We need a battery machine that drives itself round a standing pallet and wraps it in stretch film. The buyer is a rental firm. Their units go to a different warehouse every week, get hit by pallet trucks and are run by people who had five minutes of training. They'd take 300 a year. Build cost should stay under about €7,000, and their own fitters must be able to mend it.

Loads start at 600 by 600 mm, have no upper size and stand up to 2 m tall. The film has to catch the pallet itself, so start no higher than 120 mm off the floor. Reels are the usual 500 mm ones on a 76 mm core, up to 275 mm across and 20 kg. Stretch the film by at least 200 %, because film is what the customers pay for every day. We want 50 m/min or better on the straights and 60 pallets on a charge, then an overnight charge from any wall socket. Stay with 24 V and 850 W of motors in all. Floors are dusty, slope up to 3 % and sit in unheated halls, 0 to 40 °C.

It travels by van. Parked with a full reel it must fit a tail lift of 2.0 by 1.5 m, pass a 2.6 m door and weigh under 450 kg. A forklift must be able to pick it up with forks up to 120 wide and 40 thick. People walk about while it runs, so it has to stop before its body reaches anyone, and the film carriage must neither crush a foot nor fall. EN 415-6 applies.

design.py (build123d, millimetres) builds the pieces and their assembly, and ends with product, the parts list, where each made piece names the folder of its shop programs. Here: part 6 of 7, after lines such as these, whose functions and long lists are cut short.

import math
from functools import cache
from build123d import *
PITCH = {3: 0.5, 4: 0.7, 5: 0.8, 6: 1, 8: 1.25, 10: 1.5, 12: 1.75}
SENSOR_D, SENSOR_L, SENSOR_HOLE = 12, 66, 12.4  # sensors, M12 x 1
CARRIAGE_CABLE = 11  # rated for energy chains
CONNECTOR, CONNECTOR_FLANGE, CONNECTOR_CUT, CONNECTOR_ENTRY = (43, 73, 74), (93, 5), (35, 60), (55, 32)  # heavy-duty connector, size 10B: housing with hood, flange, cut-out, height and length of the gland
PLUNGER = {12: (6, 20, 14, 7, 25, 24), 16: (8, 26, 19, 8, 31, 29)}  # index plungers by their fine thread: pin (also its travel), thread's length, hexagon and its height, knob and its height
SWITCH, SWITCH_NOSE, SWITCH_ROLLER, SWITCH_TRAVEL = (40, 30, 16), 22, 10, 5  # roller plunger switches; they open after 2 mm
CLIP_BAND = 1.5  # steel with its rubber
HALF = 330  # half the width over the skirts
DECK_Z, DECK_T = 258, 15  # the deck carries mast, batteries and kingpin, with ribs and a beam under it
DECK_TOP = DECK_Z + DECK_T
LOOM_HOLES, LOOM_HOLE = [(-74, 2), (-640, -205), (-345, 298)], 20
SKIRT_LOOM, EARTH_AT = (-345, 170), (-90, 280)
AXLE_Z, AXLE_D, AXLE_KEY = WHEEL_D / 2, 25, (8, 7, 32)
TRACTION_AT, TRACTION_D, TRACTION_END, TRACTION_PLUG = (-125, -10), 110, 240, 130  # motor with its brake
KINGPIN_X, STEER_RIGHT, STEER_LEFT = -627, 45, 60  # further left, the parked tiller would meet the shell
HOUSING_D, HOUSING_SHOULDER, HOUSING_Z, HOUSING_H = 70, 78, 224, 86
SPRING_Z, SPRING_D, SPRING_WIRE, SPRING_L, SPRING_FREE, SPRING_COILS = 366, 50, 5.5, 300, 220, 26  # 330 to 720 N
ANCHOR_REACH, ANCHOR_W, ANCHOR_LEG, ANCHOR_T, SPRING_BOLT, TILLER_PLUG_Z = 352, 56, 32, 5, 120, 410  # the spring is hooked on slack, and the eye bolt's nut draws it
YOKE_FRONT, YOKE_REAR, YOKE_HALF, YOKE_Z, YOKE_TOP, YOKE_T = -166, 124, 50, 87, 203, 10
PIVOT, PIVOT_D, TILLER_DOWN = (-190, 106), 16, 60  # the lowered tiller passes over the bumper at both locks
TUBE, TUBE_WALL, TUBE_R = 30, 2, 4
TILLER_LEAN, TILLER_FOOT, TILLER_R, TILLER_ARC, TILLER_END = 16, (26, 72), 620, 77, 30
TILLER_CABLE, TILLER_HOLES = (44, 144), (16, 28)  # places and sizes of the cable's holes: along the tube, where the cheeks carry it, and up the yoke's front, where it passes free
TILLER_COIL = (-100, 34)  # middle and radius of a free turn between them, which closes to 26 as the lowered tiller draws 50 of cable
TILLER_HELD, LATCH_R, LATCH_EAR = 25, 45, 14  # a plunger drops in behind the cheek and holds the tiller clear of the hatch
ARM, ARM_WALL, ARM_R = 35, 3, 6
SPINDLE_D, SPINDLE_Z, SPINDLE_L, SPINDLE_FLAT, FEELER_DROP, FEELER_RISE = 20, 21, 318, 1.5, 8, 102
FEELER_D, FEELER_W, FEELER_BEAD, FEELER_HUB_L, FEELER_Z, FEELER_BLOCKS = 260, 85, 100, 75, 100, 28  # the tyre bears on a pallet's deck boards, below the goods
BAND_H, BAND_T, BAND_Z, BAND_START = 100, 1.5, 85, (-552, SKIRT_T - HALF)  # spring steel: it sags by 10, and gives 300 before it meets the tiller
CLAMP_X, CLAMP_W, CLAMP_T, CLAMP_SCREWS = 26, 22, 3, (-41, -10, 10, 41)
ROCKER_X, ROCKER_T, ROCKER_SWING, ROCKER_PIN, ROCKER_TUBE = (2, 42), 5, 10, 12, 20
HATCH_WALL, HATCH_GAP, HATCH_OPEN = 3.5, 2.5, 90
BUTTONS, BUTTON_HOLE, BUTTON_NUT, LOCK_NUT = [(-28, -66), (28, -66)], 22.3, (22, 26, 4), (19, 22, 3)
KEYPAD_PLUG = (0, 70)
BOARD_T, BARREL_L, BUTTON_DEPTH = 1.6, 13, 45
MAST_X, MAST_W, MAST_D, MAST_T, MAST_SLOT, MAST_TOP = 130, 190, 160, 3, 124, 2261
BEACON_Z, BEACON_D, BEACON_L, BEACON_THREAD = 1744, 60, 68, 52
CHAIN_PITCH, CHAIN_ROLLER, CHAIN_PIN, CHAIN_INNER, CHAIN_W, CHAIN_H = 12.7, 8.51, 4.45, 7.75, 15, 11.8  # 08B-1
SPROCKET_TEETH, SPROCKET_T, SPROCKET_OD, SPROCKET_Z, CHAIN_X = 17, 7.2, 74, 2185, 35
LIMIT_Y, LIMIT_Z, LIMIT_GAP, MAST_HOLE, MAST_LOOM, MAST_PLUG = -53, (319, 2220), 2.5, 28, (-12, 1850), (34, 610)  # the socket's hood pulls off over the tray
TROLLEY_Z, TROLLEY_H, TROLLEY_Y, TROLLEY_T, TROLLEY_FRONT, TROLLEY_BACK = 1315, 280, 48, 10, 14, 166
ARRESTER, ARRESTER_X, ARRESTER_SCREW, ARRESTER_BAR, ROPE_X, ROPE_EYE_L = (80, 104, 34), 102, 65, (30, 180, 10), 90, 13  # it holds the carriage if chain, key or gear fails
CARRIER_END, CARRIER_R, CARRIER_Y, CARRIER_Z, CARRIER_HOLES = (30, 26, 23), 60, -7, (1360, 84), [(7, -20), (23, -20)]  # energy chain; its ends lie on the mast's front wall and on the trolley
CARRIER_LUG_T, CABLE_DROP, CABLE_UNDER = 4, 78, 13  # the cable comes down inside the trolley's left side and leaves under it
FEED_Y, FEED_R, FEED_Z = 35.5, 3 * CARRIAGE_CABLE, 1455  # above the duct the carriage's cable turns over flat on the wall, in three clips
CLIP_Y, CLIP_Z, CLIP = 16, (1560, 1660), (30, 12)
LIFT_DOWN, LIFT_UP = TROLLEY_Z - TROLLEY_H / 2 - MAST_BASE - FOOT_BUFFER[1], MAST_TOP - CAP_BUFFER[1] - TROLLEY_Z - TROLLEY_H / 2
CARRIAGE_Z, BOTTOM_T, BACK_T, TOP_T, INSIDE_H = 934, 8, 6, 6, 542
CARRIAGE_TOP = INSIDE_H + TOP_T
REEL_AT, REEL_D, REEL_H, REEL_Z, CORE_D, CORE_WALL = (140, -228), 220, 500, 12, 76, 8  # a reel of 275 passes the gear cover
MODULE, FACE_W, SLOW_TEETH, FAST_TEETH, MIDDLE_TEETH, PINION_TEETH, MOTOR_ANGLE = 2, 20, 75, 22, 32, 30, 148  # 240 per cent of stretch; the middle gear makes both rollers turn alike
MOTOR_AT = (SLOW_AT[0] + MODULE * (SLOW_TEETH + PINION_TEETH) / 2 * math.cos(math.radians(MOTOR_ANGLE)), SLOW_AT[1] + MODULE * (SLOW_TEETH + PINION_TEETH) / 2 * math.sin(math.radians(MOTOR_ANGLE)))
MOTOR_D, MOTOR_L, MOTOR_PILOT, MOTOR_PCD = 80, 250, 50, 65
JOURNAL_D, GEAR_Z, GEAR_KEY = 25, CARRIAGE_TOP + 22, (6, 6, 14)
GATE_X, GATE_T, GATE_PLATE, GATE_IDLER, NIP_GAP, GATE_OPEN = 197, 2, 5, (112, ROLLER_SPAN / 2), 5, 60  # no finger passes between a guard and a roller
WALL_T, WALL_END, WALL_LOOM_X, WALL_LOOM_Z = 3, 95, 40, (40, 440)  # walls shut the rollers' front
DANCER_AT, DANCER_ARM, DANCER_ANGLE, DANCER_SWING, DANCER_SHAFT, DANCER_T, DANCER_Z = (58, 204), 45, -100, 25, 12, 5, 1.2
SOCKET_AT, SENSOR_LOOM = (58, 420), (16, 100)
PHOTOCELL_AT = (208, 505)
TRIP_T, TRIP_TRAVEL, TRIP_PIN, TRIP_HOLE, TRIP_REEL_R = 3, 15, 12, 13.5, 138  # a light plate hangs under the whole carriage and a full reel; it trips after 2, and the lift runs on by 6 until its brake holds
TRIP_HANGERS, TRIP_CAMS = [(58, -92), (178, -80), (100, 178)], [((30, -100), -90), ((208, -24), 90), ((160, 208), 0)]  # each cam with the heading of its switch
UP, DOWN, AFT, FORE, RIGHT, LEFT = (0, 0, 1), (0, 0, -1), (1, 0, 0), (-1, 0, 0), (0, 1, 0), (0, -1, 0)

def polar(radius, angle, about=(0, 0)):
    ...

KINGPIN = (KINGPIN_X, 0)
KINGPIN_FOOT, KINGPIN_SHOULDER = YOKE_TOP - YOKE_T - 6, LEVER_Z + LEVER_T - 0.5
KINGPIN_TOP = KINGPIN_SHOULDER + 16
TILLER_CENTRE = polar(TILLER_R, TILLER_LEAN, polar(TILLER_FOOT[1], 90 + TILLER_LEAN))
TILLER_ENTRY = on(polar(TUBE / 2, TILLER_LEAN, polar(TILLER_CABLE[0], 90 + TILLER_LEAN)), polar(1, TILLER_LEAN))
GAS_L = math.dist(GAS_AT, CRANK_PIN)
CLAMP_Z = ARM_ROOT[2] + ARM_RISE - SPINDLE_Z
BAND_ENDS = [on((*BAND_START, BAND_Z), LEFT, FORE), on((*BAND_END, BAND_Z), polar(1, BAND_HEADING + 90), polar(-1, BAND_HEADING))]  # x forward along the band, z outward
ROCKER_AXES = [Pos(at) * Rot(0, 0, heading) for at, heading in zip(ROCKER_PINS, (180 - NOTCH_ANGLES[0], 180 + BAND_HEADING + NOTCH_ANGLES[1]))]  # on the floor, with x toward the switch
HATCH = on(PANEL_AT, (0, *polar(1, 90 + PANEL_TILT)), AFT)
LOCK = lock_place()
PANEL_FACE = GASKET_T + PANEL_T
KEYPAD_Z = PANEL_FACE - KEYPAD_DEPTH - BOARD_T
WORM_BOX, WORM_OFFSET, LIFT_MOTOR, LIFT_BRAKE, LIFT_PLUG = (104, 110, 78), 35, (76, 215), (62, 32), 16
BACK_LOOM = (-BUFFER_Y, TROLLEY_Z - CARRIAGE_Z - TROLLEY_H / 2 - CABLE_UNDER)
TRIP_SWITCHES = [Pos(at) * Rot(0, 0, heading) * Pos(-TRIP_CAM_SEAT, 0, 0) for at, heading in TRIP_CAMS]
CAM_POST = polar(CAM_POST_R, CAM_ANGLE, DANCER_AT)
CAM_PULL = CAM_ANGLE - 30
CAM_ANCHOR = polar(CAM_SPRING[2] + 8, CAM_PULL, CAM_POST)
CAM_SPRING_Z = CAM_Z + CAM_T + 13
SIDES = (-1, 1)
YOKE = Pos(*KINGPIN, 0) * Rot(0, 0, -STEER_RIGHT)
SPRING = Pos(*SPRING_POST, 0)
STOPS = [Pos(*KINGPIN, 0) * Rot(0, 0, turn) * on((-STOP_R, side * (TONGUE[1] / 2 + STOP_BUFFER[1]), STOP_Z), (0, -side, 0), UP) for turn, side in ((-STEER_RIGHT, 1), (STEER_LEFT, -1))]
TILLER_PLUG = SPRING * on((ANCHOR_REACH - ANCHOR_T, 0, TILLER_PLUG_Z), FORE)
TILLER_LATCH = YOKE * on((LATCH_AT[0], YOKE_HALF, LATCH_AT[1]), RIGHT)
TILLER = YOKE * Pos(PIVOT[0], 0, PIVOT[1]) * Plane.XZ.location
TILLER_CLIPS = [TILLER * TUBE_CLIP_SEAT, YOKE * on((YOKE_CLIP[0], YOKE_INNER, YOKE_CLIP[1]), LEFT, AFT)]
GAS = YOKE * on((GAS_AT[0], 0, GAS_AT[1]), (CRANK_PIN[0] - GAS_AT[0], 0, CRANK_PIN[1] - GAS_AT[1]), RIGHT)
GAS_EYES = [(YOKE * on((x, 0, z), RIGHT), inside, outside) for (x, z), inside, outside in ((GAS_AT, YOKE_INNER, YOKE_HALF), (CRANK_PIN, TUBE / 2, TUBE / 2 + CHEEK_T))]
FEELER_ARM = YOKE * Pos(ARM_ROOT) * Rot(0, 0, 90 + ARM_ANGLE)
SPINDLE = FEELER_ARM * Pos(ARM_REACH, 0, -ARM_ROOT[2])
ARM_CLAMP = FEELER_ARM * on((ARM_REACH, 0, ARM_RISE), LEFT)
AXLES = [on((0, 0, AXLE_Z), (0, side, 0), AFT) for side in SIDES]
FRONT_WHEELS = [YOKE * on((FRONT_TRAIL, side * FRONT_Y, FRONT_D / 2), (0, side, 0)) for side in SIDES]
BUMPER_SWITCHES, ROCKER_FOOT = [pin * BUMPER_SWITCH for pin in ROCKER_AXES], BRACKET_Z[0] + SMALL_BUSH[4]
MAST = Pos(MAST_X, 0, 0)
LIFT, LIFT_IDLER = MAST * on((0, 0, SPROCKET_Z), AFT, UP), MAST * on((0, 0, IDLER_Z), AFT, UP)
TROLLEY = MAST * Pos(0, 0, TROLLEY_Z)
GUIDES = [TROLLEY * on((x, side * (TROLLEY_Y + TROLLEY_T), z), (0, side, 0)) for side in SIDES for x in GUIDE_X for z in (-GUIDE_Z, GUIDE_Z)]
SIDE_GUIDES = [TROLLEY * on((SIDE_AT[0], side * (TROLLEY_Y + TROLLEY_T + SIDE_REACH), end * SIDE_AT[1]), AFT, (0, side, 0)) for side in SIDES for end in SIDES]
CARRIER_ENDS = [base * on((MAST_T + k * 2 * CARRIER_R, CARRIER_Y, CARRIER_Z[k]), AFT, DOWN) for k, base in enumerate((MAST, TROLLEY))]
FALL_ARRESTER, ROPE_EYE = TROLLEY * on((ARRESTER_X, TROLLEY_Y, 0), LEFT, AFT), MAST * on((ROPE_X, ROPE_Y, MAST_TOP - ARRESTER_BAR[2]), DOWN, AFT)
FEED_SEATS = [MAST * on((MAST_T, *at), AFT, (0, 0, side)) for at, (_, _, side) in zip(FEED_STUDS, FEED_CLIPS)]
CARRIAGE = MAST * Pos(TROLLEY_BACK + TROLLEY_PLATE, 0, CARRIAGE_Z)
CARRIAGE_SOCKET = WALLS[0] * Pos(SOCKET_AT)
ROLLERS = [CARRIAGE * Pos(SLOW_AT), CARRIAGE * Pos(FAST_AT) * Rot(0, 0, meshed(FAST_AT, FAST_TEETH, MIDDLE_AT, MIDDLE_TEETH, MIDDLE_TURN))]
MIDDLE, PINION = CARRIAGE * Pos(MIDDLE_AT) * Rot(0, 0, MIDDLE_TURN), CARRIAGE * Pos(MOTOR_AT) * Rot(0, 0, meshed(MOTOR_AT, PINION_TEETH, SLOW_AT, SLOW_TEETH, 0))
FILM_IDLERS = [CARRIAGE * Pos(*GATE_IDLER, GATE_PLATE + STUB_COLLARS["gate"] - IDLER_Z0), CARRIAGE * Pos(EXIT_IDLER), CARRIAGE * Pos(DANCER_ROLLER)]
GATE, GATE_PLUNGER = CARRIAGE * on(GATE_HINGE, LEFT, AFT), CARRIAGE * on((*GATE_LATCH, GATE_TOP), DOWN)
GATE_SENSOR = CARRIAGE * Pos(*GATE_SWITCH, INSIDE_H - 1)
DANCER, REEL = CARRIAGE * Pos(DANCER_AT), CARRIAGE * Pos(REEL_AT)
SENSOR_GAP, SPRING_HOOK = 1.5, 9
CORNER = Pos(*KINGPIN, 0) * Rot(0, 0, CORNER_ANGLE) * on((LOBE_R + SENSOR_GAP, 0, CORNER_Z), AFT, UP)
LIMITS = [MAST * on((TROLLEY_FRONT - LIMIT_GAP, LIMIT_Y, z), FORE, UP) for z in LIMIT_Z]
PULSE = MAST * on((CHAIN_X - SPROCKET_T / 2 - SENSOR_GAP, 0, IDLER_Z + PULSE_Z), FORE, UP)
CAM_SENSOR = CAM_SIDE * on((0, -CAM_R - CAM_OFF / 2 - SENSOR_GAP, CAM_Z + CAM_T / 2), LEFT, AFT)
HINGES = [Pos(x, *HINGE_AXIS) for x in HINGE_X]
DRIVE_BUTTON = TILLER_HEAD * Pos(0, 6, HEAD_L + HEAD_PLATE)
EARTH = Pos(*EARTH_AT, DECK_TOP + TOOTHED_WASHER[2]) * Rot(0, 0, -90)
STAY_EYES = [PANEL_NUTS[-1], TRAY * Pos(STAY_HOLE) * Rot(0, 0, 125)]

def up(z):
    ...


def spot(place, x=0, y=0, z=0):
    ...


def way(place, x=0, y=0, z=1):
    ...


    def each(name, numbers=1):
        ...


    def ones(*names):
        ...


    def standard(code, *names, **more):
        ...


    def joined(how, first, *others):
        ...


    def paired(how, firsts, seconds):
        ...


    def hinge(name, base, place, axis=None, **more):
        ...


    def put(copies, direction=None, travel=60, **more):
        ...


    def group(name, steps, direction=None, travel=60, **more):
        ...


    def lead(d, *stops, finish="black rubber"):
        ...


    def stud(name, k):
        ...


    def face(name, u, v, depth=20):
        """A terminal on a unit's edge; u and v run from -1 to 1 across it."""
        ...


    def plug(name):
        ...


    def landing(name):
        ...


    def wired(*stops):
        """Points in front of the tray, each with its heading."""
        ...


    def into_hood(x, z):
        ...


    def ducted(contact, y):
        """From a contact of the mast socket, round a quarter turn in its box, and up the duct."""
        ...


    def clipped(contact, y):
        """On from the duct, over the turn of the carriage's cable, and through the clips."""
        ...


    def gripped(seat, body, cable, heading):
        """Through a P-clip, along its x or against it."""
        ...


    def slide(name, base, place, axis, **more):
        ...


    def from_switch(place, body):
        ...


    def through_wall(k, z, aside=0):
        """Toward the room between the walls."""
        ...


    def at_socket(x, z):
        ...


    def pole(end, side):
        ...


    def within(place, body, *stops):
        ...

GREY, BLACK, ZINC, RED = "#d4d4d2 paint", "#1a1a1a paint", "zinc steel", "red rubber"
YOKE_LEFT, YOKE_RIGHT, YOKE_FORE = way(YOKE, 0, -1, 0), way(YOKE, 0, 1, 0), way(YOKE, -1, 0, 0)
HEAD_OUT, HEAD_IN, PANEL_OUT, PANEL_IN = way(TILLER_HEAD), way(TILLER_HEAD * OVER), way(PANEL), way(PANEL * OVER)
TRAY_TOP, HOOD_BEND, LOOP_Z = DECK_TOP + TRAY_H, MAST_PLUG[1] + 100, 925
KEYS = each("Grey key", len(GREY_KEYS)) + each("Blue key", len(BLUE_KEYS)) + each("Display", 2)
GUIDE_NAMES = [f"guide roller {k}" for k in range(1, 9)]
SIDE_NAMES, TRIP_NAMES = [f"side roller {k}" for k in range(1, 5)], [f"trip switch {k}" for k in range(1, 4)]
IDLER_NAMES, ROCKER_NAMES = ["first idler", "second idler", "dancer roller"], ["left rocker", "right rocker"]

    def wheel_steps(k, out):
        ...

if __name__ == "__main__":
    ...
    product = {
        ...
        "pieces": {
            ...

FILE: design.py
            **standard("ISO4762 M10x20", "Rocker stop"), **standard("ISO4762 M10x30", "Guide screw"), **standard("ISO4762 M10x45", "Rear guide screw"), **standard("ISO4762 M12x60", "Idler sprocket screw"),
            **standard("ISO7380 M3x6", "Control board screw", "Keypad screw"), **standard("ISO7380 M4x8", "Unit screw"), **standard("ISO7380 M5x8", "Cover screw", "Carrier screw"), **standard("ISO7380 M5x10", "Cam screw"),
            **standard("ISO7380 M5x10", "Bumper screw", finish=ZINC), **standard("ISO7380 M5x12", "Bracket screw", "Stay screw", finish=ZINC), **standard("ISO7380 M5x16", "Shell leaf screw", "Panel screw", finish=ZINC),
            **standard("ISO7380 M6x10", "Guard screw", "Cap buffer screw", finish=ZINC), **standard("ISO7380 M4x10", "Tube clip screw", finish=ZINC), **standard("ISO7380 M5x12", "Trip screw", finish="blackened steel"),
            **standard("ISO7380 M6x10", "Gear cover screw", finish="blackened steel"), **standard("ISO7380 M6x12", "Shell screw", finish="blackened steel"), **standard("ISO7089 M6", "Shell washer", finish="blackened steel"),
            **standard("ISO7380 M6x12", "Gear screw", "Middle screw"), **standard("ISO7380 M8x16", "Reel screw"),
            **standard("ISO10642 M4x10", "Head screw", finish=ZINC), **standard("ISO10642 M4x16", "Hatch leaf screw", finish=ZINC),
            **standard("ISO10642 M5x12", "Dancer stub screw", "Gate stub screw"), **standard("ISO10642 M5x16", "Lower stub screw"), **standard("ISO10642 M8x20", "Roller stub screw"), **standard("ISO10642 M10x25", "Reel spindle bolt"),
            **standard("ISO4026 M6x6", "Feeler collar screw"), **standard("ISO4026 M6x30", "Tiller stop screw", finish=ZINC), **standard("ISO4026 M8x8", "Drag collar screw"),
            **standard("ISO10511 M4", "Hatch leaf nut", "Switch nut"), **standard("ISO7040 M5", "Cover nut", "Shell leaf nut", "Panel nut", "Stay nut", "Carrier nut", "Feed nut"),
            **standard("ISO7040 M8", "Spring eye nut", "Gas nut", "Tensioner nut", "Side nut", "Gate nut", "Battery nut"),
            **standard("ISO7040 M10", "Axle nut", "Rocker stop nut"), **standard("ISO7040 M12", "Mast nut"), **standard("ISO4032 M8", "Clamp nut"), **standard("ISO4032 M10", "Guide nut"),
            **standard("ISO4035 M12x1", "Corner sensor nut", "Limit sensor nut", "Pulse sensor nut", "Dancer sensor nut", "Gate switch nut", "Tiller plug nut"), **standard("ISO4035 M20x1.5", "Kingpin nut"),
            **standard("ISO7089 M4", "Switch washer"), **standard("ISO7089 M5", "Panel washer"), **standard("ISO7089 M8", "Tensioner washer", "Side washer", "Top plate washer"), **standard("ISO7089 M10", "Guide washer"),
        },
        "bodies": {
            "frame": ["Deck-1"],
            **{f"{side} wheel": [f"{side.title()} half shaft-1", *(f"{piece}-{k}" for piece in ("Axle key", "Drive wheel", "Drive tyre", "Wheel washer", "Wheel bolt"))] for k, side in enumerate(("left", "right"), 1)},
            "steering": [*ones("Kingpin", "Kingpin spacer", "Kingpin shim", "Steering lever", "Spring post", "Kingpin washer", "Kingpin nut", "Yoke top", "Left yoke side", "Right yoke side", "Yoke front", "Tiller hub",
                               "Yoke floor", "Stop tongue", "Tiller latch", "Front axle", "Tiller buffer", "Tiller stop screw", "Plate grommet", "Yoke clip screw", "Long gas bolt", "Gas nut", "Arm flange", "Lower arm", "Arm upright", "Upper arm", "Arm plug", "Clamp nut"),
                         *each("Kingpin inner ring", 2), *each("Front spacer", 2), *each("Front wheel bearing", 2), *each("Wheel washer", (3, 4)), *each("Wheel bolt", (3, 4)), *each("Tiller bush", 2),
                         *each("Long gas spacer", 2), *each("Arm bolt", 4), "Tiller clip-2"],
            **{name: [f"Front wheel-{k}", f"Front tyre-{k}"] for k, name in enumerate(("left front wheel", "right front wheel"), 1)},
            "tiller": [*ones("Tiller tube", "Tiller grommet", "Tiller clip", "Tube clip screw", "Head back", "Head box", "Head rim", "Head lid", "Drive button", "Drive button nut", "Short gas bolt"), "Gas nut-2",
                       *each("Tiller cheek", 2), *each("Head screw", 2), *each("Tiller grip", 2), *each("Drive button cap", 2), *each("Short gas spacer", 2)],
            "tiller pin": ones("Tiller pin", "Tiller circlip"), "tiller latch": ["Tiller latch pin-1"], "gas tube": ["Gas spring tube-1"], "gas rod": ["Gas spring rod-1"], "feeler clamp": ["Clamp bolt-1"],
            "feeler height": [*ones("Feeler spindle", "Feeler bearing"), *each("Feeler collar", 2), *each("Feeler collar screw", 2)],
            "feeler wheel": ones("Feeler rim", "Feeler tyre"),
            **{name: [*(f"{piece}-{k}" for piece in ("Bumper rocker", "Rocker tube", "Notch cam", "Bumper clamp")), *each("Rocker bush", (2 * k - 1, 2 * k)), *each("Bumper screw", range(4 * k - 3, 4 * k + 1))]
               for k, name in enumerate(ROCKER_NAMES, 1)},
            **{f"{name} pin": [f"Rocker pin-{k}", *each("Rocker circlip", (2 * k - 1, 2 * k))] for k, name in enumerate(ROCKER_NAMES, 1)},
            **{f"{name} switch": [f"Bumper switch plunger-{k}"] for k, name in enumerate(ROCKER_NAMES, 1)},
            "lift sprocket": ones("Lift shaft", "Lift key", "Lift sprocket", "Sprocket washer", "Sprocket screw"),
            "lift idler": ["Idler sprocket-1"],
            "lift": [*ones("Chain anchor", "Trolley plate", "Bottom plate", "Back plate", "Top plate", "Sensor grommet", "Stretch gearmotor", "Dancer spring post", "Dancer spring", "Sensor bracket", "Dancer sensor", "Gear cover",
                           "Carriage socket", "Photocell", "Reel spindle", "Reel spindle bolt", "Friction disc", "Drag washer", "Drag spring", "Drag collar", "Drag collar screw", "Reel washer", "Reel screw",
                           "Carrier lug", "Back grommet", "Fall arrester", "Left wall", "Right wall", "Lower stub", "Upper stub", "Lower stub screw", "Upper stub screw", "Middle stub",
                           "Gate bolt", "Gate nut", "Gate switch", "Gate switch nut"), "Carrier end-2", f"Cable clip-{len(CLIP_Z) + 1}",
                     *[copy for name in ("Trolley side", "Roller stub", "Roller stub screw", "Bearing seat", "Dancer bush", "Cam stop", "Sensor bracket screw", "Dancer sensor nut", "Photocell screw",
                                         "Carrier screw", "Arrester bolt", "Carriage dowel", "Gate lug", "Middle washer", "Middle screw") for copy in each(name, 2)],
                     *[copy for name in ("Upright", "Top plate washer", "Top plate screw", "Wall grommet", "Trip switch") for copy in each(name, 3)],
                     *[copy for name in ("Carriage screw", "Stretch motor screw", "Cover standoff", "Gear cover screw", "Guide screw", "Rear guide screw", "Guide washer", "Guide nut",
                                         "Side lug", "Side hub", "Side bolt", "Side washer", "Side nut") for copy in each(name, 4)],
                     *each("Roller inner ring", (1, 2, 5)), *each("Roller outer ring", (3, 4)), *each("Idler inner ring", (3, 4)), *each("Socket screw", range(5, 9)),
                     *each("Trip switch screw", 6), *each("Guide hub", 8), *each("Seat screw", 8)],
            **{name: [f"Guide roller-{k}"] for k, name in enumerate(GUIDE_NAMES, 1)},
            **{name: [f"Side roller-{k}"] for k, name in enumerate(SIDE_NAMES, 1)},
            "trip plate": ["Trip plate-1", *each("Trip hanger", 3), *each("Trip cam", 3), *each("Trip screw", 6)],
            **{name: [f"Trip switch plunger-{k}"] for k, name in enumerate(TRIP_NAMES, 1)},
            "gate": [*ones("Gate", "Gate foot", "Gate head", "Gate knuckle", "Gate latch", "Gate magnet"), *each("Gate stub", 2), *each("Gate stub screw", 2), *each("Idler inner ring", 2)],
            "gate latch": ["Gate latch pin-1"], "middle gear": ["Middle gear-1", "Roller outer ring-5"],
            **{name: [gear_name, f"Roller inner ring-{k + 2}", *(f"{piece}-{k}" for piece in ("Roller outer ring", "Lower plug", "Roller tube", "Roller sleeve", "Upper plug", "Roller journal", "Gear spacer", "Gear key", "Gear washer", "Gear screw"))]
               for k, (name, gear_name) in enumerate((("slow roller", "Slow gear-1"), ("fast roller", "Fast gear-1")), 1)},
            "stretch motor": ["Stretch shaft-1", "Motor pinion-1", "Gear key-3", "Gear washer-3", "Gear screw-3"],
            "dancer": [*ones("Dancer shaft", "Dancer spacer", "Dancer cam", "Cam washer", "Cam screw", "Cam post"), *each("Dancer arm", 2), *each("Dancer stub", 2), *each("Dancer stub screw", 2), *each("Idler inner ring", (5, 6))],
            **{name: [f"Idler tube-{k}", *each("Idler outer ring", (2 * k - 1, 2 * k))] for k, name in enumerate(IDLER_NAMES, 1)},
            "reel": [*ones("Lower hub", "Upper hub", "Film core", "Film"), *each("Core plunger", 3), *each("Core ball", 3)],
            "hatch": [*ones("Hatch", "Hatch strip", "Lock barrel", "Lock nut", "Panel gasket", "Panel plate", "Foil spacer", "Keypad foil", "Stay eye", "Keypad board", "Reset button", "Reset cap", "Stop button", "Stop head"), *each("Hatch leaf", 2), *each("Button nut", 2),
                      *each("Hatch leaf screw", 4), *each("Hatch leaf nut", 4), *each("Panel screw", 4), *each("Panel washer", 3), *each("Panel nut", 4), *each("Keypad standoff", 6), *each("Keypad screw", 6), *KEYS],
            "lock": ones("Lock plug", "Lock cam", "Lock screw"),
        },
        "joins": [
            *joined("weld", "Deck-1", "Left skirt-1", "Right skirt-1", "Kingpin housing-1", "Spring anchor-1", "Corner lug-1", *each("Battery stop", 8),
                    *[copy for name in ("Fork channel", "Mast rib", "Axle saddle", "Shell rail", "Stop lug") for copy in each(name, 2)]),
            *[seam for skirt_name in ("Left skirt-1", "Right skirt-1") for seam in joined("weld", skirt_name, *each("Fork channel", 2), "Front beam-1", "Bulkhead-1")],
            *paired("weld", each("Fork channel", 2), ones("Front beam", "Bulkhead")), *joined("weld", "Fork channel-2", *each("Mast rib", 2)),
            *joined("press", "Kingpin housing-1", *each("Kingpin outer ring", 2)),
            *joined("weld", "Yoke top-1", "Kingpin-1", "Left yoke side-1", "Right yoke side-1", "Yoke front-1", "Stop tongue-1"), *joined("weld", "Yoke front-1", "Left yoke side-1", "Right yoke side-1", "Tiller hub-1"),
            *joined("weld", "Yoke floor-1", "Left yoke side-1", "Right yoke side-1"), *joined("weld", "Left bracket-1", "Switch plate-1", "Pivot lug-1"),
            *paired("weld", each("Rocker tube", 2) * 2, each("Bumper rocker", 2) + each("Notch cam", 2)), *paired("press", each("Rocker tube", (1, 1, 2, 2)), each("Rocker bush", 4)),
            *paired("snap", each("Rocker pin", (1, 1, 2, 2)), each("Rocker circlip", 4)),
            ["Steering lever-1", "Spring post-1", "weld"], *joined("press", "Tiller hub-1", *each("Tiller bush", 2)), ["Tiller pin-1", "Tiller circlip-1", "snap"],
            *joined("weld", "Tiller tube-1", "Head back-1", *each("Tiller cheek", 2), *each("Tiller grip", 2)), *joined("weld", "Head box-1", "Head back-1", "Head rim-1", *each("Tiller grip", 2)),
            *joined("weld", "Lower arm-1", "Arm flange-1", "Arm upright-1"), *joined("weld", "Upper arm-1", "Arm upright-1", "Clamp nut-1"), ["Upper arm-1", "Arm plug-1", "press"],
            *joined("weld", "Mast-1", "Mast foot-1", "Eye lug-1", "Cover tab-1", "Jack lug-1", "Cable duct-1", "Carrier guide-1", "Socket box-1"), ["Socket box-1", "Socket plate-1", "weld"],
            *paired("weld", ones("Mast foot", "Mast cap"), each("Guard lug", 2)), ["Mast cap-1", "Arrester bar-1", "weld"],
            *paired("glue", ["Mast-1"] * len(CLIP_Z) + ["Trolley side-1"], each("Cable clip", len(CLIP_Z) + 1)),
            *joined("press", "Mast-1", *each("Cover stud", 2), *each("Carrier stud", 2), *each("Feed stud", 3), *each("Tensioner stud", 2)), *joined("weld", "Lift cover-1", "Lift cover top-1", "Lift cover floor-1"),
            *joined("weld", "Trolley plate-1", *each("Trolley side", 2)), ["Trolley side-2", "Chain anchor-1", "weld"], ["Trolley side-1", "Carrier lug-1", "weld"],
            *paired("weld", each("Trolley side", (1, 1, 2, 2)), each("Side lug", 4)), *joined("press", "Trolley plate-1", *each("Carriage dowel", 2)),
            *joined("weld", "Bottom plate-1", "Back plate-1", "Left wall-1", "Right wall-1", *each("Upright", 3), *each("Gate lug", 2)), *joined("weld", "Back plate-1", *each("Upright", 2)),
            *paired("weld", ones("Left wall", "Right wall"), each("Upright", 2)), *joined("weld", "Gate-1", "Gate foot-1", "Gate head-1", "Gate knuckle-1"), ["Middle gear-1", "Roller outer ring-5", "press"],
            *paired("glue", each("Roller tube", 2) * 3, each("Roller sleeve", 2) + each("Lower plug", 2) + each("Upper plug", 2)), *paired("press", each("Upper plug", 2), each("Roller journal", 2)),
            *paired("press", each("Lower plug", 2) + each("Bearing seat", 2), each("Roller outer ring", 4)), *paired("press", each("Idler tube", (1, 1, 2, 2, 3, 3)), each("Idler outer ring", 6)),
            *paired("press", ("Bottom plate-1", "Top plate-1"), each("Dancer bush", 2)), *joined("press", "Top plate-1", *each("Cam stop", 2)), *joined("weld", "Dancer shaft-1", *each("Dancer arm", 2)),
            *paired("press", each("Roller journal", 2), each("Roller inner ring", (3, 4))),
            *paired("press", ("Gate stub-2", "Upper stub-1", "Dancer stub-2"), each("Idler inner ring", (2, 4, 6))),  # a push fit that may float: the ring is located by its balls
            ["Bottom plate-1", "Friction disc-1", "glue"], *joined("glue", "Foil spacer-1", "Panel plate-1", "Keypad foil-1"), *paired("glue", ones("Hatch", "Shell"), ones("Hatch strip", "Shell strip")),
            *paired("press", each("Battery", (1, 2, 1, 2)), each("Pole cap", 4)),
            ["Film core-1", "Lower hub-1", "rests"], *joined("rests", "Deck-1", *each("Battery", 2)),  # each battery stands between four stops, and its bar holds it down
            *joined("press", "Panel plate-1", *each("Keypad standoff", 6)), *joined("solder", "Keypad board-1", *KEYS),
        ],
        "joints": [
            hinge("left wheel", "frame", AXLES[0], list(LEFT)), hinge("right wheel", "frame", AXLES[1], list(LEFT)),
            hinge("steering", "frame", YOKE * up(HOUSING_Z), range=[0, STEER_RIGHT + STEER_LEFT]),
            hinge("left front wheel", "steering", FRONT_WHEELS[0], YOKE_LEFT), hinge("right front wheel", "steering", FRONT_WHEELS[1], YOKE_LEFT),
            hinge("tiller", "steering", TILLER, range=[0, TILLER_DOWN]), hinge("tiller pin", "tiller", TILLER),
            slide("tiller latch", "steering", TILLER_LATCH, YOKE_LEFT, range=[0, PLUNGER[16][0]], after={"tiller": TILLER_HELD}, holds_by=["Tiller latch-1", "Tiller latch pin-1"]),
            hinge("gas tube", "steering", GAS_EYES[0][0]),
            {"name": "gas rod", "type": "slide", "on": "gas tube", "moves": "gas rod", "at": spot(GAS, z=GAS_L), "axis": way(GAS), "range": [-56, 4]},
            {**hinge("feeler clamp", "steering", ARM_CLAMP * up(ARM / 2), range=[0, 180]), "type": "screw", "pitch": PITCH[8]},
            {**hinge("feeler height", "steering", SPINDLE * up(SPINDLE_Z + CLAMP_Z), range=[-FEELER_DROP, FEELER_RISE], after={"feeler clamp": 180}, holds_by=["Clamp bolt-1", "Feeler spindle-1"]), "type": "slide"},
            hinge("feeler wheel", "feeler height", SPINDLE * up(FEELER_Z)),
            *[joint for name, pin, switch in zip(ROCKER_NAMES, ROCKER_AXES, BUMPER_SWITCHES) for joint in (
                hinge(name, "frame", pin * up(BAND_Z), range=[-ROCKER_SWING, ROCKER_SWING]), hinge(f"{name} pin", "frame", pin * up(BAND_Z)),
                slide(f"{name} switch", "frame", switch * up(SWITCH[2] / 2), way(switch, 1, 0, 0), range=[-SWITCH_TRAVEL, 0.5]))],
            {**hinge("lift", "frame", TROLLEY, range=[-LIFT_DOWN, LIFT_UP]), "type": "slide"},
            hinge("lift sprocket", "frame", LIFT), hinge("lift idler", "frame", LIFT_IDLER * up(CHAIN_X)),
            *[hinge(name, "lift", guide) for name, guide in zip(GUIDE_NAMES, GUIDES)],
            *[hinge(name, "lift", guide) for name, guide in zip(SIDE_NAMES, SIDE_GUIDES)],
            slide("trip plate", "lift", CARRIAGE * Pos(TRIP_HANGERS[0]), list(UP), range=[0, TRIP_TRAVEL], holds_by="load"),
            *[slide(name, "lift", CARRIAGE * switch * up(SWITCH[2] / 2), way(switch, 1, 0, 0), range=[-SWITCH_TRAVEL, 0.5]) for name, switch in zip(TRIP_NAMES, TRIP_SWITCHES)],
            hinge("gate", "lift", GATE, list(RIGHT), range=[0, GATE_OPEN], after={"gate latch": PLUNGER[12][0]}),
            slide("gate latch", "gate", GATE_PLUNGER, list(DOWN), range=[0, PLUNGER[12][0]], holds_by=["Gate latch-1", "Gate latch pin-1"]),
            hinge("fast roller", "lift", ROLLERS[1]), hinge("middle gear", "lift", MIDDLE * up(GEAR_Z)), hinge("slow roller", "lift", ROLLERS[0]), hinge("stretch motor", "lift", PINION * up(INSIDE_H)),
            hinge("dancer", "lift", DANCER, range=[0, DANCER_SWING]),
            *[hinge(name, base, idler) for name, base, idler in zip(IDLER_NAMES, ("gate", "lift", "dancer"), FILM_IDLERS)],
            hinge("reel", "lift", REEL),
            hinge("lock", "hatch", LOCK, range=[0, 90]),
            hinge("hatch", "frame", HINGES[0], list(FORE), range=[0, HATCH_OPEN], after={"lock": 90, "tiller": TILLER_HELD, "tiller latch": PLUNGER[16][0]}, holds_by=["Shell leaf-1", "Hatch leaf-1"]),
        ],
        "stops": [
            {"joint": "steering", "at": 0, "between": ["Stop tongue-1", "Stop buffer-1"]}, {"joint": "steering", "at": STEER_RIGHT + STEER_LEFT, "between": ["Stop tongue-1", "Stop buffer-2"]},
            {"joint": "tiller", "at": 0, "between": ["Tiller tube-1", "Tiller buffer-1"]}, {"joint": "tiller", "at": TILLER_DOWN, "between": ["Tiller cheek-1", "Yoke floor-1"]},
            *[{"joint": name, "at": side * ROCKER_SWING, "between": [f"Notch cam-{k}", f"Rocker stop-{k}"]} for k, name in enumerate(ROCKER_NAMES, 1) for side in SIDES],
            {"joint": "lift", "at": -LIFT_DOWN, "between": ["Trolley side-2", "Foot buffer-1"]}, {"joint": "lift", "at": LIFT_UP, "between": ["Trolley side-2", "Cap buffer-2"]},
            {"joint": "hatch", "at": HATCH_OPEN, "between": ["Hatch leaf-1", "Shell-1"]},  # the stay cord comes taut there and takes a hand's push
            {"joint": "dancer", "at": 0, "between": ["Dancer cam-1", "Cam stop-1"]}, {"joint": "dancer", "at": DANCER_SWING, "between": ["Dancer cam-1", "Cam stop-2"]},
            {"joint": "gate", "at": 0, "between": ["Gate foot-1", "Bottom plate-1"]}, {"joint": "gate", "at": GATE_OPEN, "between": ["Gate-1", "Gate lug-1"]},
            {"joint": "trip plate", "at": 0, "between": ["Trip hanger-1", "Bottom plate-1"]}, {"joint": "trip plate", "at": TRIP_TRAVEL, "between": ["Trip plate-1", "Bottom plate-1"]},
        ],
        "loops": [{"between": ["gas rod", "tiller"], "at": spot(GAS_EYES[1][0]), "axis": YOKE_RIGHT}],

        "followers": [*({"joint": name, "between": [f"Trip switch plunger-{k}", f"Trip cam-{k}"], "toward": 1} for k, name in enumerate(TRIP_NAMES, 1)),
                      *({"joint": f"{name} switch", "between": [f"Bumper switch plunger-{k}", f"Notch cam-{k}"], "toward": 1} for k, name in enumerate(ROCKER_NAMES, 1))],
        "couples": [
            {"follows": "right wheel", "drive": "left wheel", "ratio": 1, "between": ["Right half shaft-1", "Left half shaft-1"], "unit": True},  # a differential: the wheels turn alike on the straight only
            {"follows": "lift sprocket", "drive": "lift", "ratio": 360 / SPROCKET_TEETH / CHAIN_PITCH, "between": ["Lift sprocket-1", "Chain anchor-1"], "belt": "Lift chain-1"},  # the sprocket drives, and the carriage hangs in the chain
            {"follows": "lift idler", "drive": "lift sprocket", "between": ["Idler sprocket-1", "Lift sprocket-1"], "belt": "Lift chain-1"},
            {"follows": "middle gear", "drive": "fast roller", "ratio": -FAST_TEETH / MIDDLE_TEETH, "between": ["Middle gear-1", "Fast gear-1"]},
            {"follows": "slow roller", "drive": "middle gear", "ratio": -MIDDLE_TEETH / SLOW_TEETH, "between": ["Slow gear-1", "Middle gear-1"]},
            {"follows": "stretch motor", "drive": "slow roller", "ratio": -SLOW_TEETH / PINION_TEETH, "between": ["Motor pinion-1", "Slow gear-1"]},
        ],
        "springs": [
            {"copy": "Steering spring-1", "from": ["steering", spot(SPRING, SPRING_HOOK, 0, SPRING_Z)], "to": ["frame", spot(SPRING, SPRING_HOOK + SPRING_L, 0, SPRING_Z)]},
            {"copy": "Bumper band-1", "from": [ROCKER_NAMES[0], spot(BAND_ENDS[0], CLAMP_X, 0, BAND_T / 2)], "to": [ROCKER_NAMES[1], spot(BAND_ENDS[1], CLAMP_X, 0, BAND_T / 2)]},
            {"copy": "Dancer spring-1", "from": ["dancer", spot(CARRIAGE, *polar(4, CAM_PULL, CAM_POST), CAM_SPRING_Z)], "to": ["lift", spot(CARRIAGE, *polar(-4, CAM_PULL, CAM_ANCHOR), CAM_SPRING_Z)]},
        ],
        "rolls": {"along": list(FORE), "wheels": [["left wheel", "Drive tyre-1"], ["right wheel", "Drive tyre-2"]], "driven_by": "left wheel"},
        "drives": [
            {"joint": "left wheel", "by": ["Transaxle-1", "Left half shaft-1"], "rated": 34, "peak": 70, "speed": 612, "brake": True},  # the torque of the whole axle, which both wheels share
            {"joint": "lift", "by": ["Lift gearmotor-1", "Lift shaft-1"], "rated": 1000, "peak": 1800, "speed": 83, "brake": True},
            {"joint": "fast roller", "by": ["Stretch gearmotor-1", "Stretch shaft-1"], "rated": 5.9, "peak": 12, "speed": 2046},
        ],
        "tools": [{"on": "Reel spindle-1", "at": spot(REEL, z=REEL_Z + REEL_H / 2), "payload_kg": 20}],
        # Rails: 24 V, 80 A from the two batteries through main fuse and isolator; behind the contactor it feeds the traction controller (70 A) and, by branch fuses, the lift (20 A) and stretch (25 A) controllers.
        # 24 V, 2 A from the isolator, by a branch fuse, to the control board: contactor coil, beacon, sounder, sensors. 5 V, 0.5 A from the board's converter: its processor and the keypad board.
        # The charger gives 15 A ahead of the isolator, by the fourth branch fuse; while it is plugged in it inhibits the traction controller, and its earth lead earths the chassis.
        # Traction motor and brake: traction controller, three leads through the deck. Lift motor and brake: first speed controller, cable up the mast. Stretch motor: second speed controller, carriage cable and socket.
        # Stop button, both bumper switches, gate switch and the three trip switches lie in both channels of the safety relay, by way of the board. Opening one drops the contactor and the drives' enable.
        # The coils of both spring brakes run through two more contacts of that relay, a lead each, so that they grip 50 ms after a switch opens.
        # The relay comes in again only by the reset button, and only if the contactor's mirror contact shows that it has opened. To free what is caught, the tiller's reverse button bridges the bumper switches
        # while it is held, and two force-guided relays on the board, one a channel, bridge the trip switches while the lift is set to rise. The lift's down command runs through the break contacts of both,
        # and the processor reads it back: a relay that sticks, or a broken core, leaves the lift unable to descend. The traction brake also has a release lever.
        # The controller holds reverse to 0.3 m/s and all other travel to 50 m/min, from which the machine stops in 185 of the bumper's 309 on a floor that grips with 0.6 (15 to trip, 42 of delay, 128 of braking).
        # From 65 it needs 285 and from 80 it needs 410, so speeds over 50 are freed only by a code, for the straights in a fenced bay. A wrap starts with the feeler pressed on the load.
        # All negative leads meet on the bus bar. Mast, carriage, tiller, transaxle and lift motor part at keyed plugs; the two motors and the lift's brake have the 40 A poles.
        "cables": [
            lead(7, (pole(-1, -1), UP), ((pole(-1, 1)[0], 0, 545), RIGHT), (pole(-1, 1), DOWN)),
            lead(7, (pole(1, -1), UP), *wired((190, 265, 165, 1, 0, -1), (230, 150, 115, 0, -1, 0)), (stud("fuse", 0), AFT), finish=RED),
            lead(7, (stud("fuse", 1), FORE), *wired((233, 126, 72, 0, 1, 0), (236, 154, 46, 0, 0, -1)), (face("isolator", 0.5, -1), UP), finish=RED),
            lead(7, (face("isolator", -0.5, -1), DOWN), *wired((195, 155, 60, -0.4, 0, 1), (162, 126, 103, -0.3, -1, 0)), (stud("contactor", 1), AFT), finish=RED),
            lead(7, (stud("contactor", 0), FORE), *wired((116, 45, 102, -1, 0, 0)), (stud("traction drive", 3), AFT), finish=RED),
            lead(7, (pole(1, 1), UP), *wired((-130, 250, 165, 1, -0.4, -1), (-52, 135, 85, 0.2, -0.7, -1)), (stud("bus bar", 5), AFT)),
            lead(7, (stud("bus bar", 0), FORE), *wired((-42, 52, 70, 0.6, 0.6, 1), (15, 66, 104, 1, -0.2, 0)), (stud("traction drive", 2), AFT)),
            *[lead(4.5, (stud("contactor", 0), FORE), *wired((u, 100, 108, -0.3, 1, 0)), (stud("branch fuses", k), AFT), finish=RED) for k, u in ((0, 128), (1, 136))],
            *[lead(4.5, (stud("branch fuses", k), FORE), *wired((u, 182, w, -1, 0, 0)), (stud(name, 1), AFT), finish=RED) for k, u, w, name in ((4, 56, 84, "lift drive"), (5, 109, 62, "stretch drive"))],
            *[lead(4.5, (stud("bus bar", k), FORE), *wired((u, v, 84, lean, 1, 0)), (stud(name, 0), AFT)) for k, u, v, lean, name in ((4, -30, 135, 0.4, "lift drive"), (3, 15, 130, 1.3, "stretch drive"))],
            lead(4.5, (stud("fuse", 1), FORE), *wired((190, 122, 92, -1, 0.65, 0)), (stud("branch fuses", 3), AFT), finish=RED),
            lead(4.5, (face("charger", 0.9, 1), UP), *wired((-55, 152, 62, 0.6, 0, 1), (90, 172, 104, 1, 0.1, 0)), (stud("branch fuses", 7), AFT), finish=RED),
            lead(3, (face("charger", 1, -0.08, 36), LEFT), (face("traction drive", -1, 0.09, 36), LEFT)),
            lead(3, (face("charger", -0.6, -1, 30), DOWN), ((-55, 217, DECK_TOP + 8), FORE), (spot(EARTH, 19, 0, 2.6), RIGHT), finish="green rubber"),
            lead(4.5, (face("charger", 0.8, 1), UP), *wired((-80, 152, 60, 0, 0, 1), (-64, 95, 84, 0.3, -1, 0)), (stud("bus bar", 2), AFT)),
            *[lead(6, (stud("traction drive", k), FORE), ((-74, y, DECK_TOP + 8), DOWN), ((-74, y, DECK_Z - 12), DOWN), ((-80, 72 + y, 204), (-0.1, 1, -0.15)), ((-90, TRACTION_PLUG - 4 + 2 * y, AXLE_Z + 56), DOWN)) for k, y in ((0, 5.2), (1, -1.2))],
            lead(3, (face("traction drive", -0.5, -1, 35), DOWN), ((-50, 2, DECK_TOP + 13), FORE), ((-69.5, 2, DECK_TOP - 3), DOWN), ((-69.5, 2, DECK_Z - 6), DOWN), ((-70, 74, 204), RIGHT), ((-83, TRACTION_PLUG, AXLE_Z + 56), DOWN)),
            lead(3, (face("isolator", -0.5, -1, 32), DOWN), *wired((196, 162, 54, -0.6, -0.3, 0.8), (165, 150, 70, -1, 0, 0)), (stud("branch fuses", 2), AFT), finish=RED),
            lead(3, plug("supply"), *wired((-60, 165, 112, 1, 0, 0), (100, 180, 92, 1, 0, -0.4)), (stud("branch fuses", 6), AFT), finish=RED),
            lead(6, plug("safety relay"), *wired((-120, 240, 100, 1, 0.3, 0), (140, 300, 70, 1, 0, -0.2)), (face("safety relay", 0, 1, 55), DOWN)),
            lead(4, (face("safety relay", 0, -1, 66), DOWN), *wired((140, 136, 64, -1, -0.1, -0.2), (90, 138, 40, -1, 0, -0.3)), (face("traction drive", 0.5, 1, 30), DOWN)),
            lead(4, (face("safety relay", 0, 1, 35), UP), *wired((110, 296, 32, -1, 0, 0), (20, 296, 28, -1, 0, 0)), (face("lift drive", 0.6, 1, 26), DOWN)),
            lead(3, plug("supply"), *wired((-90, 140, 100, 0.3, -1, 0), (-62, 70, 92, 0.3, -1, -0.5)), (stud("bus bar", 1), AFT)),
            lead(4, plug("coil"), *wired((-70, 172, 118, 1, 0, 0), (120, 150, 70, 1, -0.3, -0.5)), (face("contactor", 0, 1, 40), DOWN)),
            lead(4, plug("traction drive"), *wired((-60, 160, 62, 1, -0.6, 0)), (face("traction drive", -0.6, 1), DOWN)),
            lead(4, plug("lift drive"), *wired((-86, 215, 38, 1, 0, 0)), (face("lift drive", -1, 0, 26), LEFT)),
            lead(4, plug("stretch drive"), *wired((-40, 235, 62, 1, 0, 0), (12, 235, 44, 0.6, 0, -1)), (face("stretch drive", -1, 0.4), LEFT)),
            lead(6, plug("carriage"), ((-50, 215, TRAY_TOP + 20), (0.3, -0.6, 1)), ((-2, 90, HOOD_BEND), (0.5, -1, 0)), into_hood(5, 0)),
            lead(5, plug("mast head"), ((-36, 192, TRAY_TOP), UP), ((0, 76, HOOD_BEND - 8), (0.4, -1, 0)), into_hood(0, 5)),
            lead(7, (face("lift drive", 0, 1), UP), ((7, 30, HOOD_BEND - 4), (1, 0.2, 0)), into_hood(0, -4)),
            lead(7, (face("stretch drive", 0.3, 1), UP), ((6, -18, HOOD_BEND + 4), (0.4, 1, 0)), into_hood(-5, 2)),
            lead(3, plug("sounder"), *wired((-40, 262, 70, 1, 0, 0), (120, 282, 45, 1, 0, -0.4)), (face("sounder", 0, 1, 15), DOWN)),

            lead(6, plug("tiller"), ((-140, 70, 470), (-1, -0.5, -0.6)), (spot(TILLER_PLUG, z=-14), FORE)),
            lead(6, (spot(TILLER_PLUG, z=40), FORE), ((-450, 15, 440), FORE), ((-590, 0, 425), (-1, 0, -0.6)), ((*KINGPIN, KINGPIN_TOP + 40), DOWN),
                 *within(YOKE, "steering", ((0, 0, KINGPIN_TOP), DOWN), ((0, 0, KINGPIN_FOOT), DOWN), ((-12, 17, 161), (-0.5, 0.85, -0.2))), *gripped(TILLER_CLIPS[1], "steering", 6, -1),
                 *within(YOKE, "steering", *[((*polar(TILLER_COIL[1], 90 + 90 * k, (TILLER_COIL[0], 0)), 158 - 4 * k), (*polar(1, 180 + 90 * k), -0.07)) for k in range(5)],
                         ((-128, 19, TILLER_CABLE[1]), (-1, -1, 0)), ((YOKE_FRONT + YOKE_T / 2, 2, TILLER_CABLE[1]), (-1, -0.2, 0))),
                 ("tiller", spot(TILLER * TILLER_ENTRY, z=-TUBE_WALL / 2), way(TILLER, *polar(1, TILLER_LEAN + 155), 0)), *gripped(TILLER_CLIPS[0], "tiller", 6, 1),
                 *within(TILLER, "tiller", *[((*polar(-TILLER_R, TILLER_LEAN - angle, TILLER_CENTRE), 0), (*polar(1, 90 + TILLER_LEAN - angle), 0)) for angle in (8, 24, 42, 60, TILLER_ARC)]),
                 ("tiller", spot(DRIVE_BUTTON, z=-BUTTON_DEPTH), HEAD_OUT)),
            lead(4, (spot(CORNER, z=SENSOR_L), way(CORNER)), ((-662, -128, 345), UP), ((-630, -60, 440), (0.6, 0.6, 0.5)), ((-500, -40, 470), AFT), ((-250, -30, 480), AFT), ((-150, 60, 490), (1, 1, -0.2)), landing("corner")),
            lead(4, *from_switch(BUMPER_SWITCHES[0], "frame"), ((-488, -180, 160), UP), ((-530, -186, 192), FORE), ((-605, -200, 192), FORE), ((*LOOM_HOLES[1], DECK_Z - 20), UP), ((*LOOM_HOLES[1], DECK_TOP + 40), UP), ((-626, -270, 370), (0.7, -0.7, 0.3)), ((-560, -290, 385), AFT),
                 ((-290, -290, 400), AFT), ((-190, -190, 440), (0.6, 1, 0.1)), ((-150, 0, 445), RIGHT), landing("left bumper")),
            lead(4, *from_switch(BUMPER_SWITCHES[1], "frame"), ((-520, 368, 136), (0, -1, 0.2)), ((-495, 346, 146), (1, -0.1, 0.2)), ((-440, 344, 148.5), AFT), ((-385, 346, 156), (1, 0.2, 0.4)), ((-359, 350, 169), AFT),
                 ((SKIRT_LOOM[0], HALF + 6, SKIRT_LOOM[1]), LEFT), ((SKIRT_LOOM[0], HALF - 10, SKIRT_LOOM[1]), LEFT), ((*LOOM_HOLES[2], DECK_Z - 10), UP),
                 ((*LOOM_HOLES[2], DECK_TOP + 30), UP), ((-270, 288, 410), AFT), ((-150, 225, 445), (1, -0.3, 0)), landing("right bumper")),
            lead(6, plug("panel"), ((-75, 150, 620), UP), ((-40, 140, 770), UP), ("hatch", (-200, 70, 790), (-0.5, -1, 0.3)), *within(HATCH, "hatch", ((0, 110, -45), (0, -1, -0.4)), ((*KEYPAD_PLUG, KEYPAD_Z), UP))),
            lead(5, plug("stop"), ((-90, 190, 560), UP), ((-30, 132, 770), UP), ("hatch", (-190, 62, 786), (-0.5, -1, 0.3)), *within(HATCH, "hatch", ((30, 20, -85), LEFT), ((*BUTTONS[1], PANEL_FACE - BUTTON_DEPTH), UP))),
            lead(3, *within(HATCH, "hatch", ((*BUTTONS[0], PANEL_FACE - BUTTON_DEPTH), DOWN), ((0, BUTTONS[0][1], -64), AFT), ((BUTTONS[1][0] - 6, BUTTONS[1][1], PANEL_FACE - BUTTON_DEPTH), UP))),  # the reset button's pair runs on in the stop button's lead

            lead(4, (spot(LIMITS[0], z=SENSOR_L), FORE), ((52, LIMIT_Y, 352), UP), ((25, 200, TRAY_TOP + 6), (-1, 0.6, 0.6)), ((-20, 228, TRAY_TOP + 9), (-1, 0, -0.5)), ((-34, 232, TRAY_TOP - 16), DOWN), landing("lower limit")),
            lead(4, (spot(PULSE, z=SENSOR_L), FORE), ((66, 10, 413), (0, 0.6, 1)), ((48, 95, 480), (-0.2, 1, 0.8)), ((25, 185, TRAY_TOP + 9), (-1, 0.6, 0.6)), ((-20, 212, TRAY_TOP + 9), (-1, 0, -0.5)), ((-34, 216, TRAY_TOP - 16), DOWN), landing("pulse")),
            lead(4, *clipped(-14, 13.5), *within(MAST, "frame", ((19, 6, BEACON_Z - 40), (0.2, -0.1, 1)), ((23, 2, BEACON_Z - 15), UP), ((MAST_T + 6, 0, BEACON_Z), FORE))),
            lead(4, *clipped(-8, 18.5), *within(MAST, "frame", ((10, 19, BEACON_Z), UP), ((18, -15, 1828), UP), ((4, -18, 1850), FORE), ((-6, -18, 1850), FORE), ((-60, -48, 1920), UP), ((-76, LIMIT_Y, LIMIT_Z[1] - 25), UP)), (spot(LIMITS[1], z=SENSOR_L), AFT)),
            lead(7, *clipped(0, 25), *within(MAST, "frame", ((10, 26, BEACON_Z), UP), ((22, -5, 1822), UP), ((4, -8, 1848), FORE), ((-5, -8, 1848), FORE)),
                 (spot(LIFT, -60 - LIFT_MOTOR[1] + 20 - LIFT_PLUG, LIFT_MOTOR[0] / 2 - WORM_OFFSET + 7, -WORM_BOX[2] / 2 - 3), UP)),
            lead(CARRIAGE_CABLE, *ducted(10, FEED_Y), *gripped(FEED_SEATS[0], "frame", CARRIAGE_CABLE, -1), *within(MAST, "frame", ((MAST_T + CARRIAGE_CABLE / 2 + CLIP_BAND, FEED_Y - FEED_R, FEED_Z + FEED_R), LEFT)),
                 *gripped(FEED_SEATS[1], "frame", CARRIAGE_CABLE, -1), *gripped(FEED_SEATS[2], "frame", CARRIAGE_CABLE, 1),
                 *within(CARRIER_ENDS[0], "frame", ((CARRIER_END[0], 0, CARRIER_END[2] / 2), AFT))),
            # the energy chain's loop rolls at half the carriage's speed
            lead(CARRIER_END[2], *within(CARRIER_ENDS[0], "frame", ((CARRIER_END[0], 0, CARRIER_END[2] / 2), AFT)),
                 *within(MAST * Pos(MAST_T + CARRIER_END[2] / 2 + CARRIER_R, CARRIER_Y, LOOP_Z), "frame", ((-CARRIER_R, 0, 0), DOWN), ((0, 0, -CARRIER_R), AFT), ((CARRIER_R, 0, 0), UP)),
                 *within(CARRIER_ENDS[1], "lift", ((CARRIER_END[0], 0, CARRIER_END[2] / 2), FORE)), finish="black plastic"),
            lead(CARRIAGE_CABLE, *within(CARRIER_ENDS[1], "lift", *[((x, 0, CARRIER_END[2] / 2), FORE) for x in (CARRIER_END[0], -5)]),
                 *within(TROLLEY, "lift", ((106, -22, 124), (-0.85, -0.5, 0)), ((CABLE_DROP, -40.5, 85), DOWN), ((CABLE_DROP, -40.5, -105), DOWN), ((105, -42, -TROLLEY_H / 2 - 9), (1, -0.2, -0.4))),
                 *within(CARRIAGE, "lift", ((-30, *BACK_LOOM), AFT), ((12, *BACK_LOOM), AFT), ((80, -85, 290), UP)), ("lift", spot(CARRIAGE_SOCKET, 0, -CONNECTOR[1] / 2 - CONNECTOR_ENTRY[1], CONNECTOR_ENTRY[0]), UP)),
            lead(4, (spot(ROPE_EYE, z=37), DOWN), ("lift", spot(FALL_ARRESTER, ROPE_X - ARRESTER_X, ARRESTER[1] / 2, ARRESTER[2] / 2), DOWN), finish="steel"),  # the arrester's rope
            lead(3, *from_switch(CARRIAGE * TRIP_SWITCHES[0], "lift"), *within(CARRIAGE, "lift", ((35, -27, 26), UP)), *through_wall(0, WALL_LOOM_Z[0], -1.6), *within(CARRIAGE, "lift", ((42, 2, 70), UP), ((46, 2, 380), UP)), at_socket(-10, -20)),
            lead(3, *from_switch(CARRIAGE * TRIP_SWITCHES[1], "lift"), *within(CARRIAGE, "lift", ((190, -100, 2), FORE), ((100, -60, 2), (-1, 0.3, 0)), ((54, -40, 20), (-0.5, 0.3, 1))), *through_wall(0, WALL_LOOM_Z[0], 1.6),
                 *within(CARRIAGE, "lift", ((48, 2, 70), UP), ((52, 2, 380), UP)), at_socket(-4, -20)),
            lead(3, *from_switch(CARRIAGE * TRIP_SWITCHES[2], "lift"), *within(CARRIAGE, "lift", ((58, 218, 10), FORE), ((14, 190, 10), LEFT), ((30, 138, 30), (0.4, -1, 0.3))), *through_wall(1, WALL_LOOM_Z[0]),
                 *within(CARRIAGE, "lift", ((50, 40, 100), (0, -0.6, 1)), ((58, 2, 270), UP), ((58, 2, 380), UP)), at_socket(2, -20)),
            lead(7, *within(CARRIAGE, "lift", ((MOTOR_AT[0] + 15, MOTOR_AT[1], INSIDE_H - MOTOR_L), DOWN), ((66, 30, 265), LEFT), ((68, 4, 300), UP), ((68, 4, 390), UP)), at_socket(10, 0)),
            lead(4, *within(CARRIAGE, "lift", ((14, PHOTOCELL_AT[0], PHOTOCELL_AT[1] - 22), DOWN), ((22, 160, 445), (0.3, -1, 0))), *through_wall(1, WALL_LOOM_Z[1]),
                 *within(CARRIAGE, "lift", ((14, 88, 440), (-1, -1, 0)), ((4, 55, 440), LEFT), ((22, 8, 440), (1, -0.6, 0))), at_socket(-8, 20)),
            *[lead(3, ("lift", spot(sensor, z=SENSOR_L), way(sensor)), *within(CARRIAGE, "lift", *over, ((SENSOR_LOOM[0] + aside, SENSOR_LOOM[1], CARRIAGE_TOP + 40), DOWN), ((SENSOR_LOOM[0] + aside, SENSOR_LOOM[1], INSIDE_H - 20), DOWN),
                                                                                 ((15 + aside, 90, 470), (0, -0.4, -1)), ((4 + aside, 55, 430), LEFT), ((24, 6, 436 + 2 * aside), (1, -0.6, 0.2))), at_socket(2 + 2 * aside, 22))
              for sensor, over, aside in ((CAM_SENSOR, [((165, 196, 590), UP), ((100, 150, 620), (-1, -0.6, 0))], 1.6), (GATE_SENSOR, [((185, 52, 628), FORE), ((50, 92, 624), (-1, 0.2, -0.1))], -1.6))],
            lead(3, *within(STAY_EYES[0], "hatch", ((19, 0, 2.6), AFT)), ((-48, -180, 750), DOWN), ((-125, -235, 600), DOWN), ((-135, -255, 436), DOWN), ((-115, -255, 408), AFT), ((-95, -245, 451), UP),
                 ((-50, -215, 597), (1, 0.2, 0.5)), *within(STAY_EYES[1], "frame", ((19, 0, 2.6), FORE))),  # the hatch's stay, a polyester cord
        ],
        "order": [
            put("Deck-1"), put(each("Fork channel", 2), DOWN), put(ones("Front beam", "Bulkhead"), DOWN, 220), put("Left skirt-1", LEFT), put("Right skirt-1", RIGHT), put(each("Mast rib", 2), DOWN, 260), put(each("Axle saddle", 2), DOWN, 260),
            put(["Kingpin housing-1", "Spring anchor-1", "Corner lug-1", *each("Shell rail", 2), *each("Battery stop", 8)], UP, 160), put(each("Stop lug", 2), DOWN, 260), put(each("Deck grommet", len(LOOM_HOLES)), UP), put("Skirt grommet-1", RIGHT),
            *[put(f"Stop buffer-{k}", way(stop), 30) for k, stop in enumerate(STOPS, 1)],

            put(ones("Transaxle", "Left half shaft", "Right half shaft"), DOWN, 260), put(each("Axle bolt", 4), DOWN, 180),
            *[put(each("Axle nut", (2 * k + 1, 2 * k + 2)), path=[[0, 0, 25], [0, 160 * side, 0]]) for k, side in enumerate(SIDES)], put(each("Axle key", 2), AFT, 300),
            *[step for k, out in ((1, LEFT), (2, RIGHT)) for step in (put([f"Drive wheel-{k}", f"Drive tyre-{k}"], out, 100), *wheel_steps(k, out))],

            put(["Kingpin outer ring-1", "Kingpin inner ring-1"], DOWN, 240), put("Kingpin spacer-1", UP, 160), put(["Kingpin outer ring-2", "Kingpin inner ring-2"], UP, 100),
            put("Corner sensor nut-1", UP, 60), put("Corner sensor-1", way(CORNER)), put("Corner sensor nut-2", way(CORNER)),
            *group("yoke", [
                put("Yoke top-1"), put("Left yoke side-1", YOKE_LEFT), put("Right yoke side-1", YOKE_RIGHT), put("Yoke front-1", YOKE_FORE), put("Tiller hub-1", YOKE_FORE), put("Yoke floor-1", DOWN), put(["Kingpin-1", "Stop tongue-1"], UP),
                put(["Tiller latch-1", "Tiller latch pin-1"], YOKE_RIGHT), put("Tiller bush-1", YOKE_LEFT), put("Tiller bush-2", YOKE_RIGHT), put(ones("Tiller buffer", "Tiller stop screw"), YOKE_FORE), put("Plate grommet-1", way(YOKE, 1, 0, 0), 20),
                put("Tiller clip-2", path=[[15 * part for part in YOKE_LEFT], [0, 0, -120]]), put("Yoke clip screw-1", YOKE_RIGHT),
                put(["Gas spring tube-1", "Gas spring rod-1"], DOWN), put(each("Long gas spacer", 2), DOWN), put("Long gas bolt-1", YOKE_RIGHT, 130), put("Gas nut-1", YOKE_LEFT),
                *group("feeler arm", [put("Lower arm-1"), put("Arm flange-1", YOKE_LEFT), put("Arm upright-1", UP), put("Upper arm-1", way(FEELER_ARM, 1, 0, 0)), put("Clamp nut-1", way(ARM_CLAMP)),
                                      put("Arm plug-1", way(FEELER_ARM, 1, 0, 0))], YOKE_RIGHT),
                put(each("Arm bolt", 4), YOKE_RIGHT, 24), put("Front axle-1", YOKE_LEFT, 260),
                *[step for k, out in ((1, YOKE_LEFT), (2, YOKE_RIGHT)) for step in (put(f"Front spacer-{k}", out, 100), put([f"Front wheel bearing-{k}", f"Front wheel-{k}", f"Front tyre-{k}"], out, 100), *wheel_steps(k + 2, out))],
            ], DOWN, 330),
            put("Kingpin shim-1", UP, 100), *group("steering lever", [put("Steering lever-1"), put("Spring post-1", UP)], UP, 100), put("Kingpin washer-1", UP, 100), put("Kingpin nut-1", UP, 100),
            put("Spring eye-1", path=[[-SPRING_BOLT - 5, 0, 0], [0, 0, 120]]), put("Spring eye nut-1", AFT, 140), put("Tiller plug-1", FORE), put("Tiller plug nut-1", AFT), put("Steering spring-1", UP, 100),
            *group("feeler", [put("Feeler spindle-1"), put("Feeler collar-1", DOWN), put(["Feeler bearing-1", "Feeler rim-1", "Feeler tyre-1"], UP, 300), put("Feeler collar-2", UP, 220),
                              put(each("Feeler collar screw", 2), way(SPINDLE, 1, 0, 0), 20)], DOWN, 220),
            put("Clamp bolt-1", way(ARM_CLAMP)),

            *group("mast", [
                put("Mast foot-1"), put("Guard lug-1", UP), put("Mast-1", UP), put("Eye lug-1", UP), put(["Cover tab-1", "Jack lug-1", "Socket box-1"], FORE), put("Socket plate-1", FORE), put(ones("Cable duct", "Carrier guide"), AFT, 200),
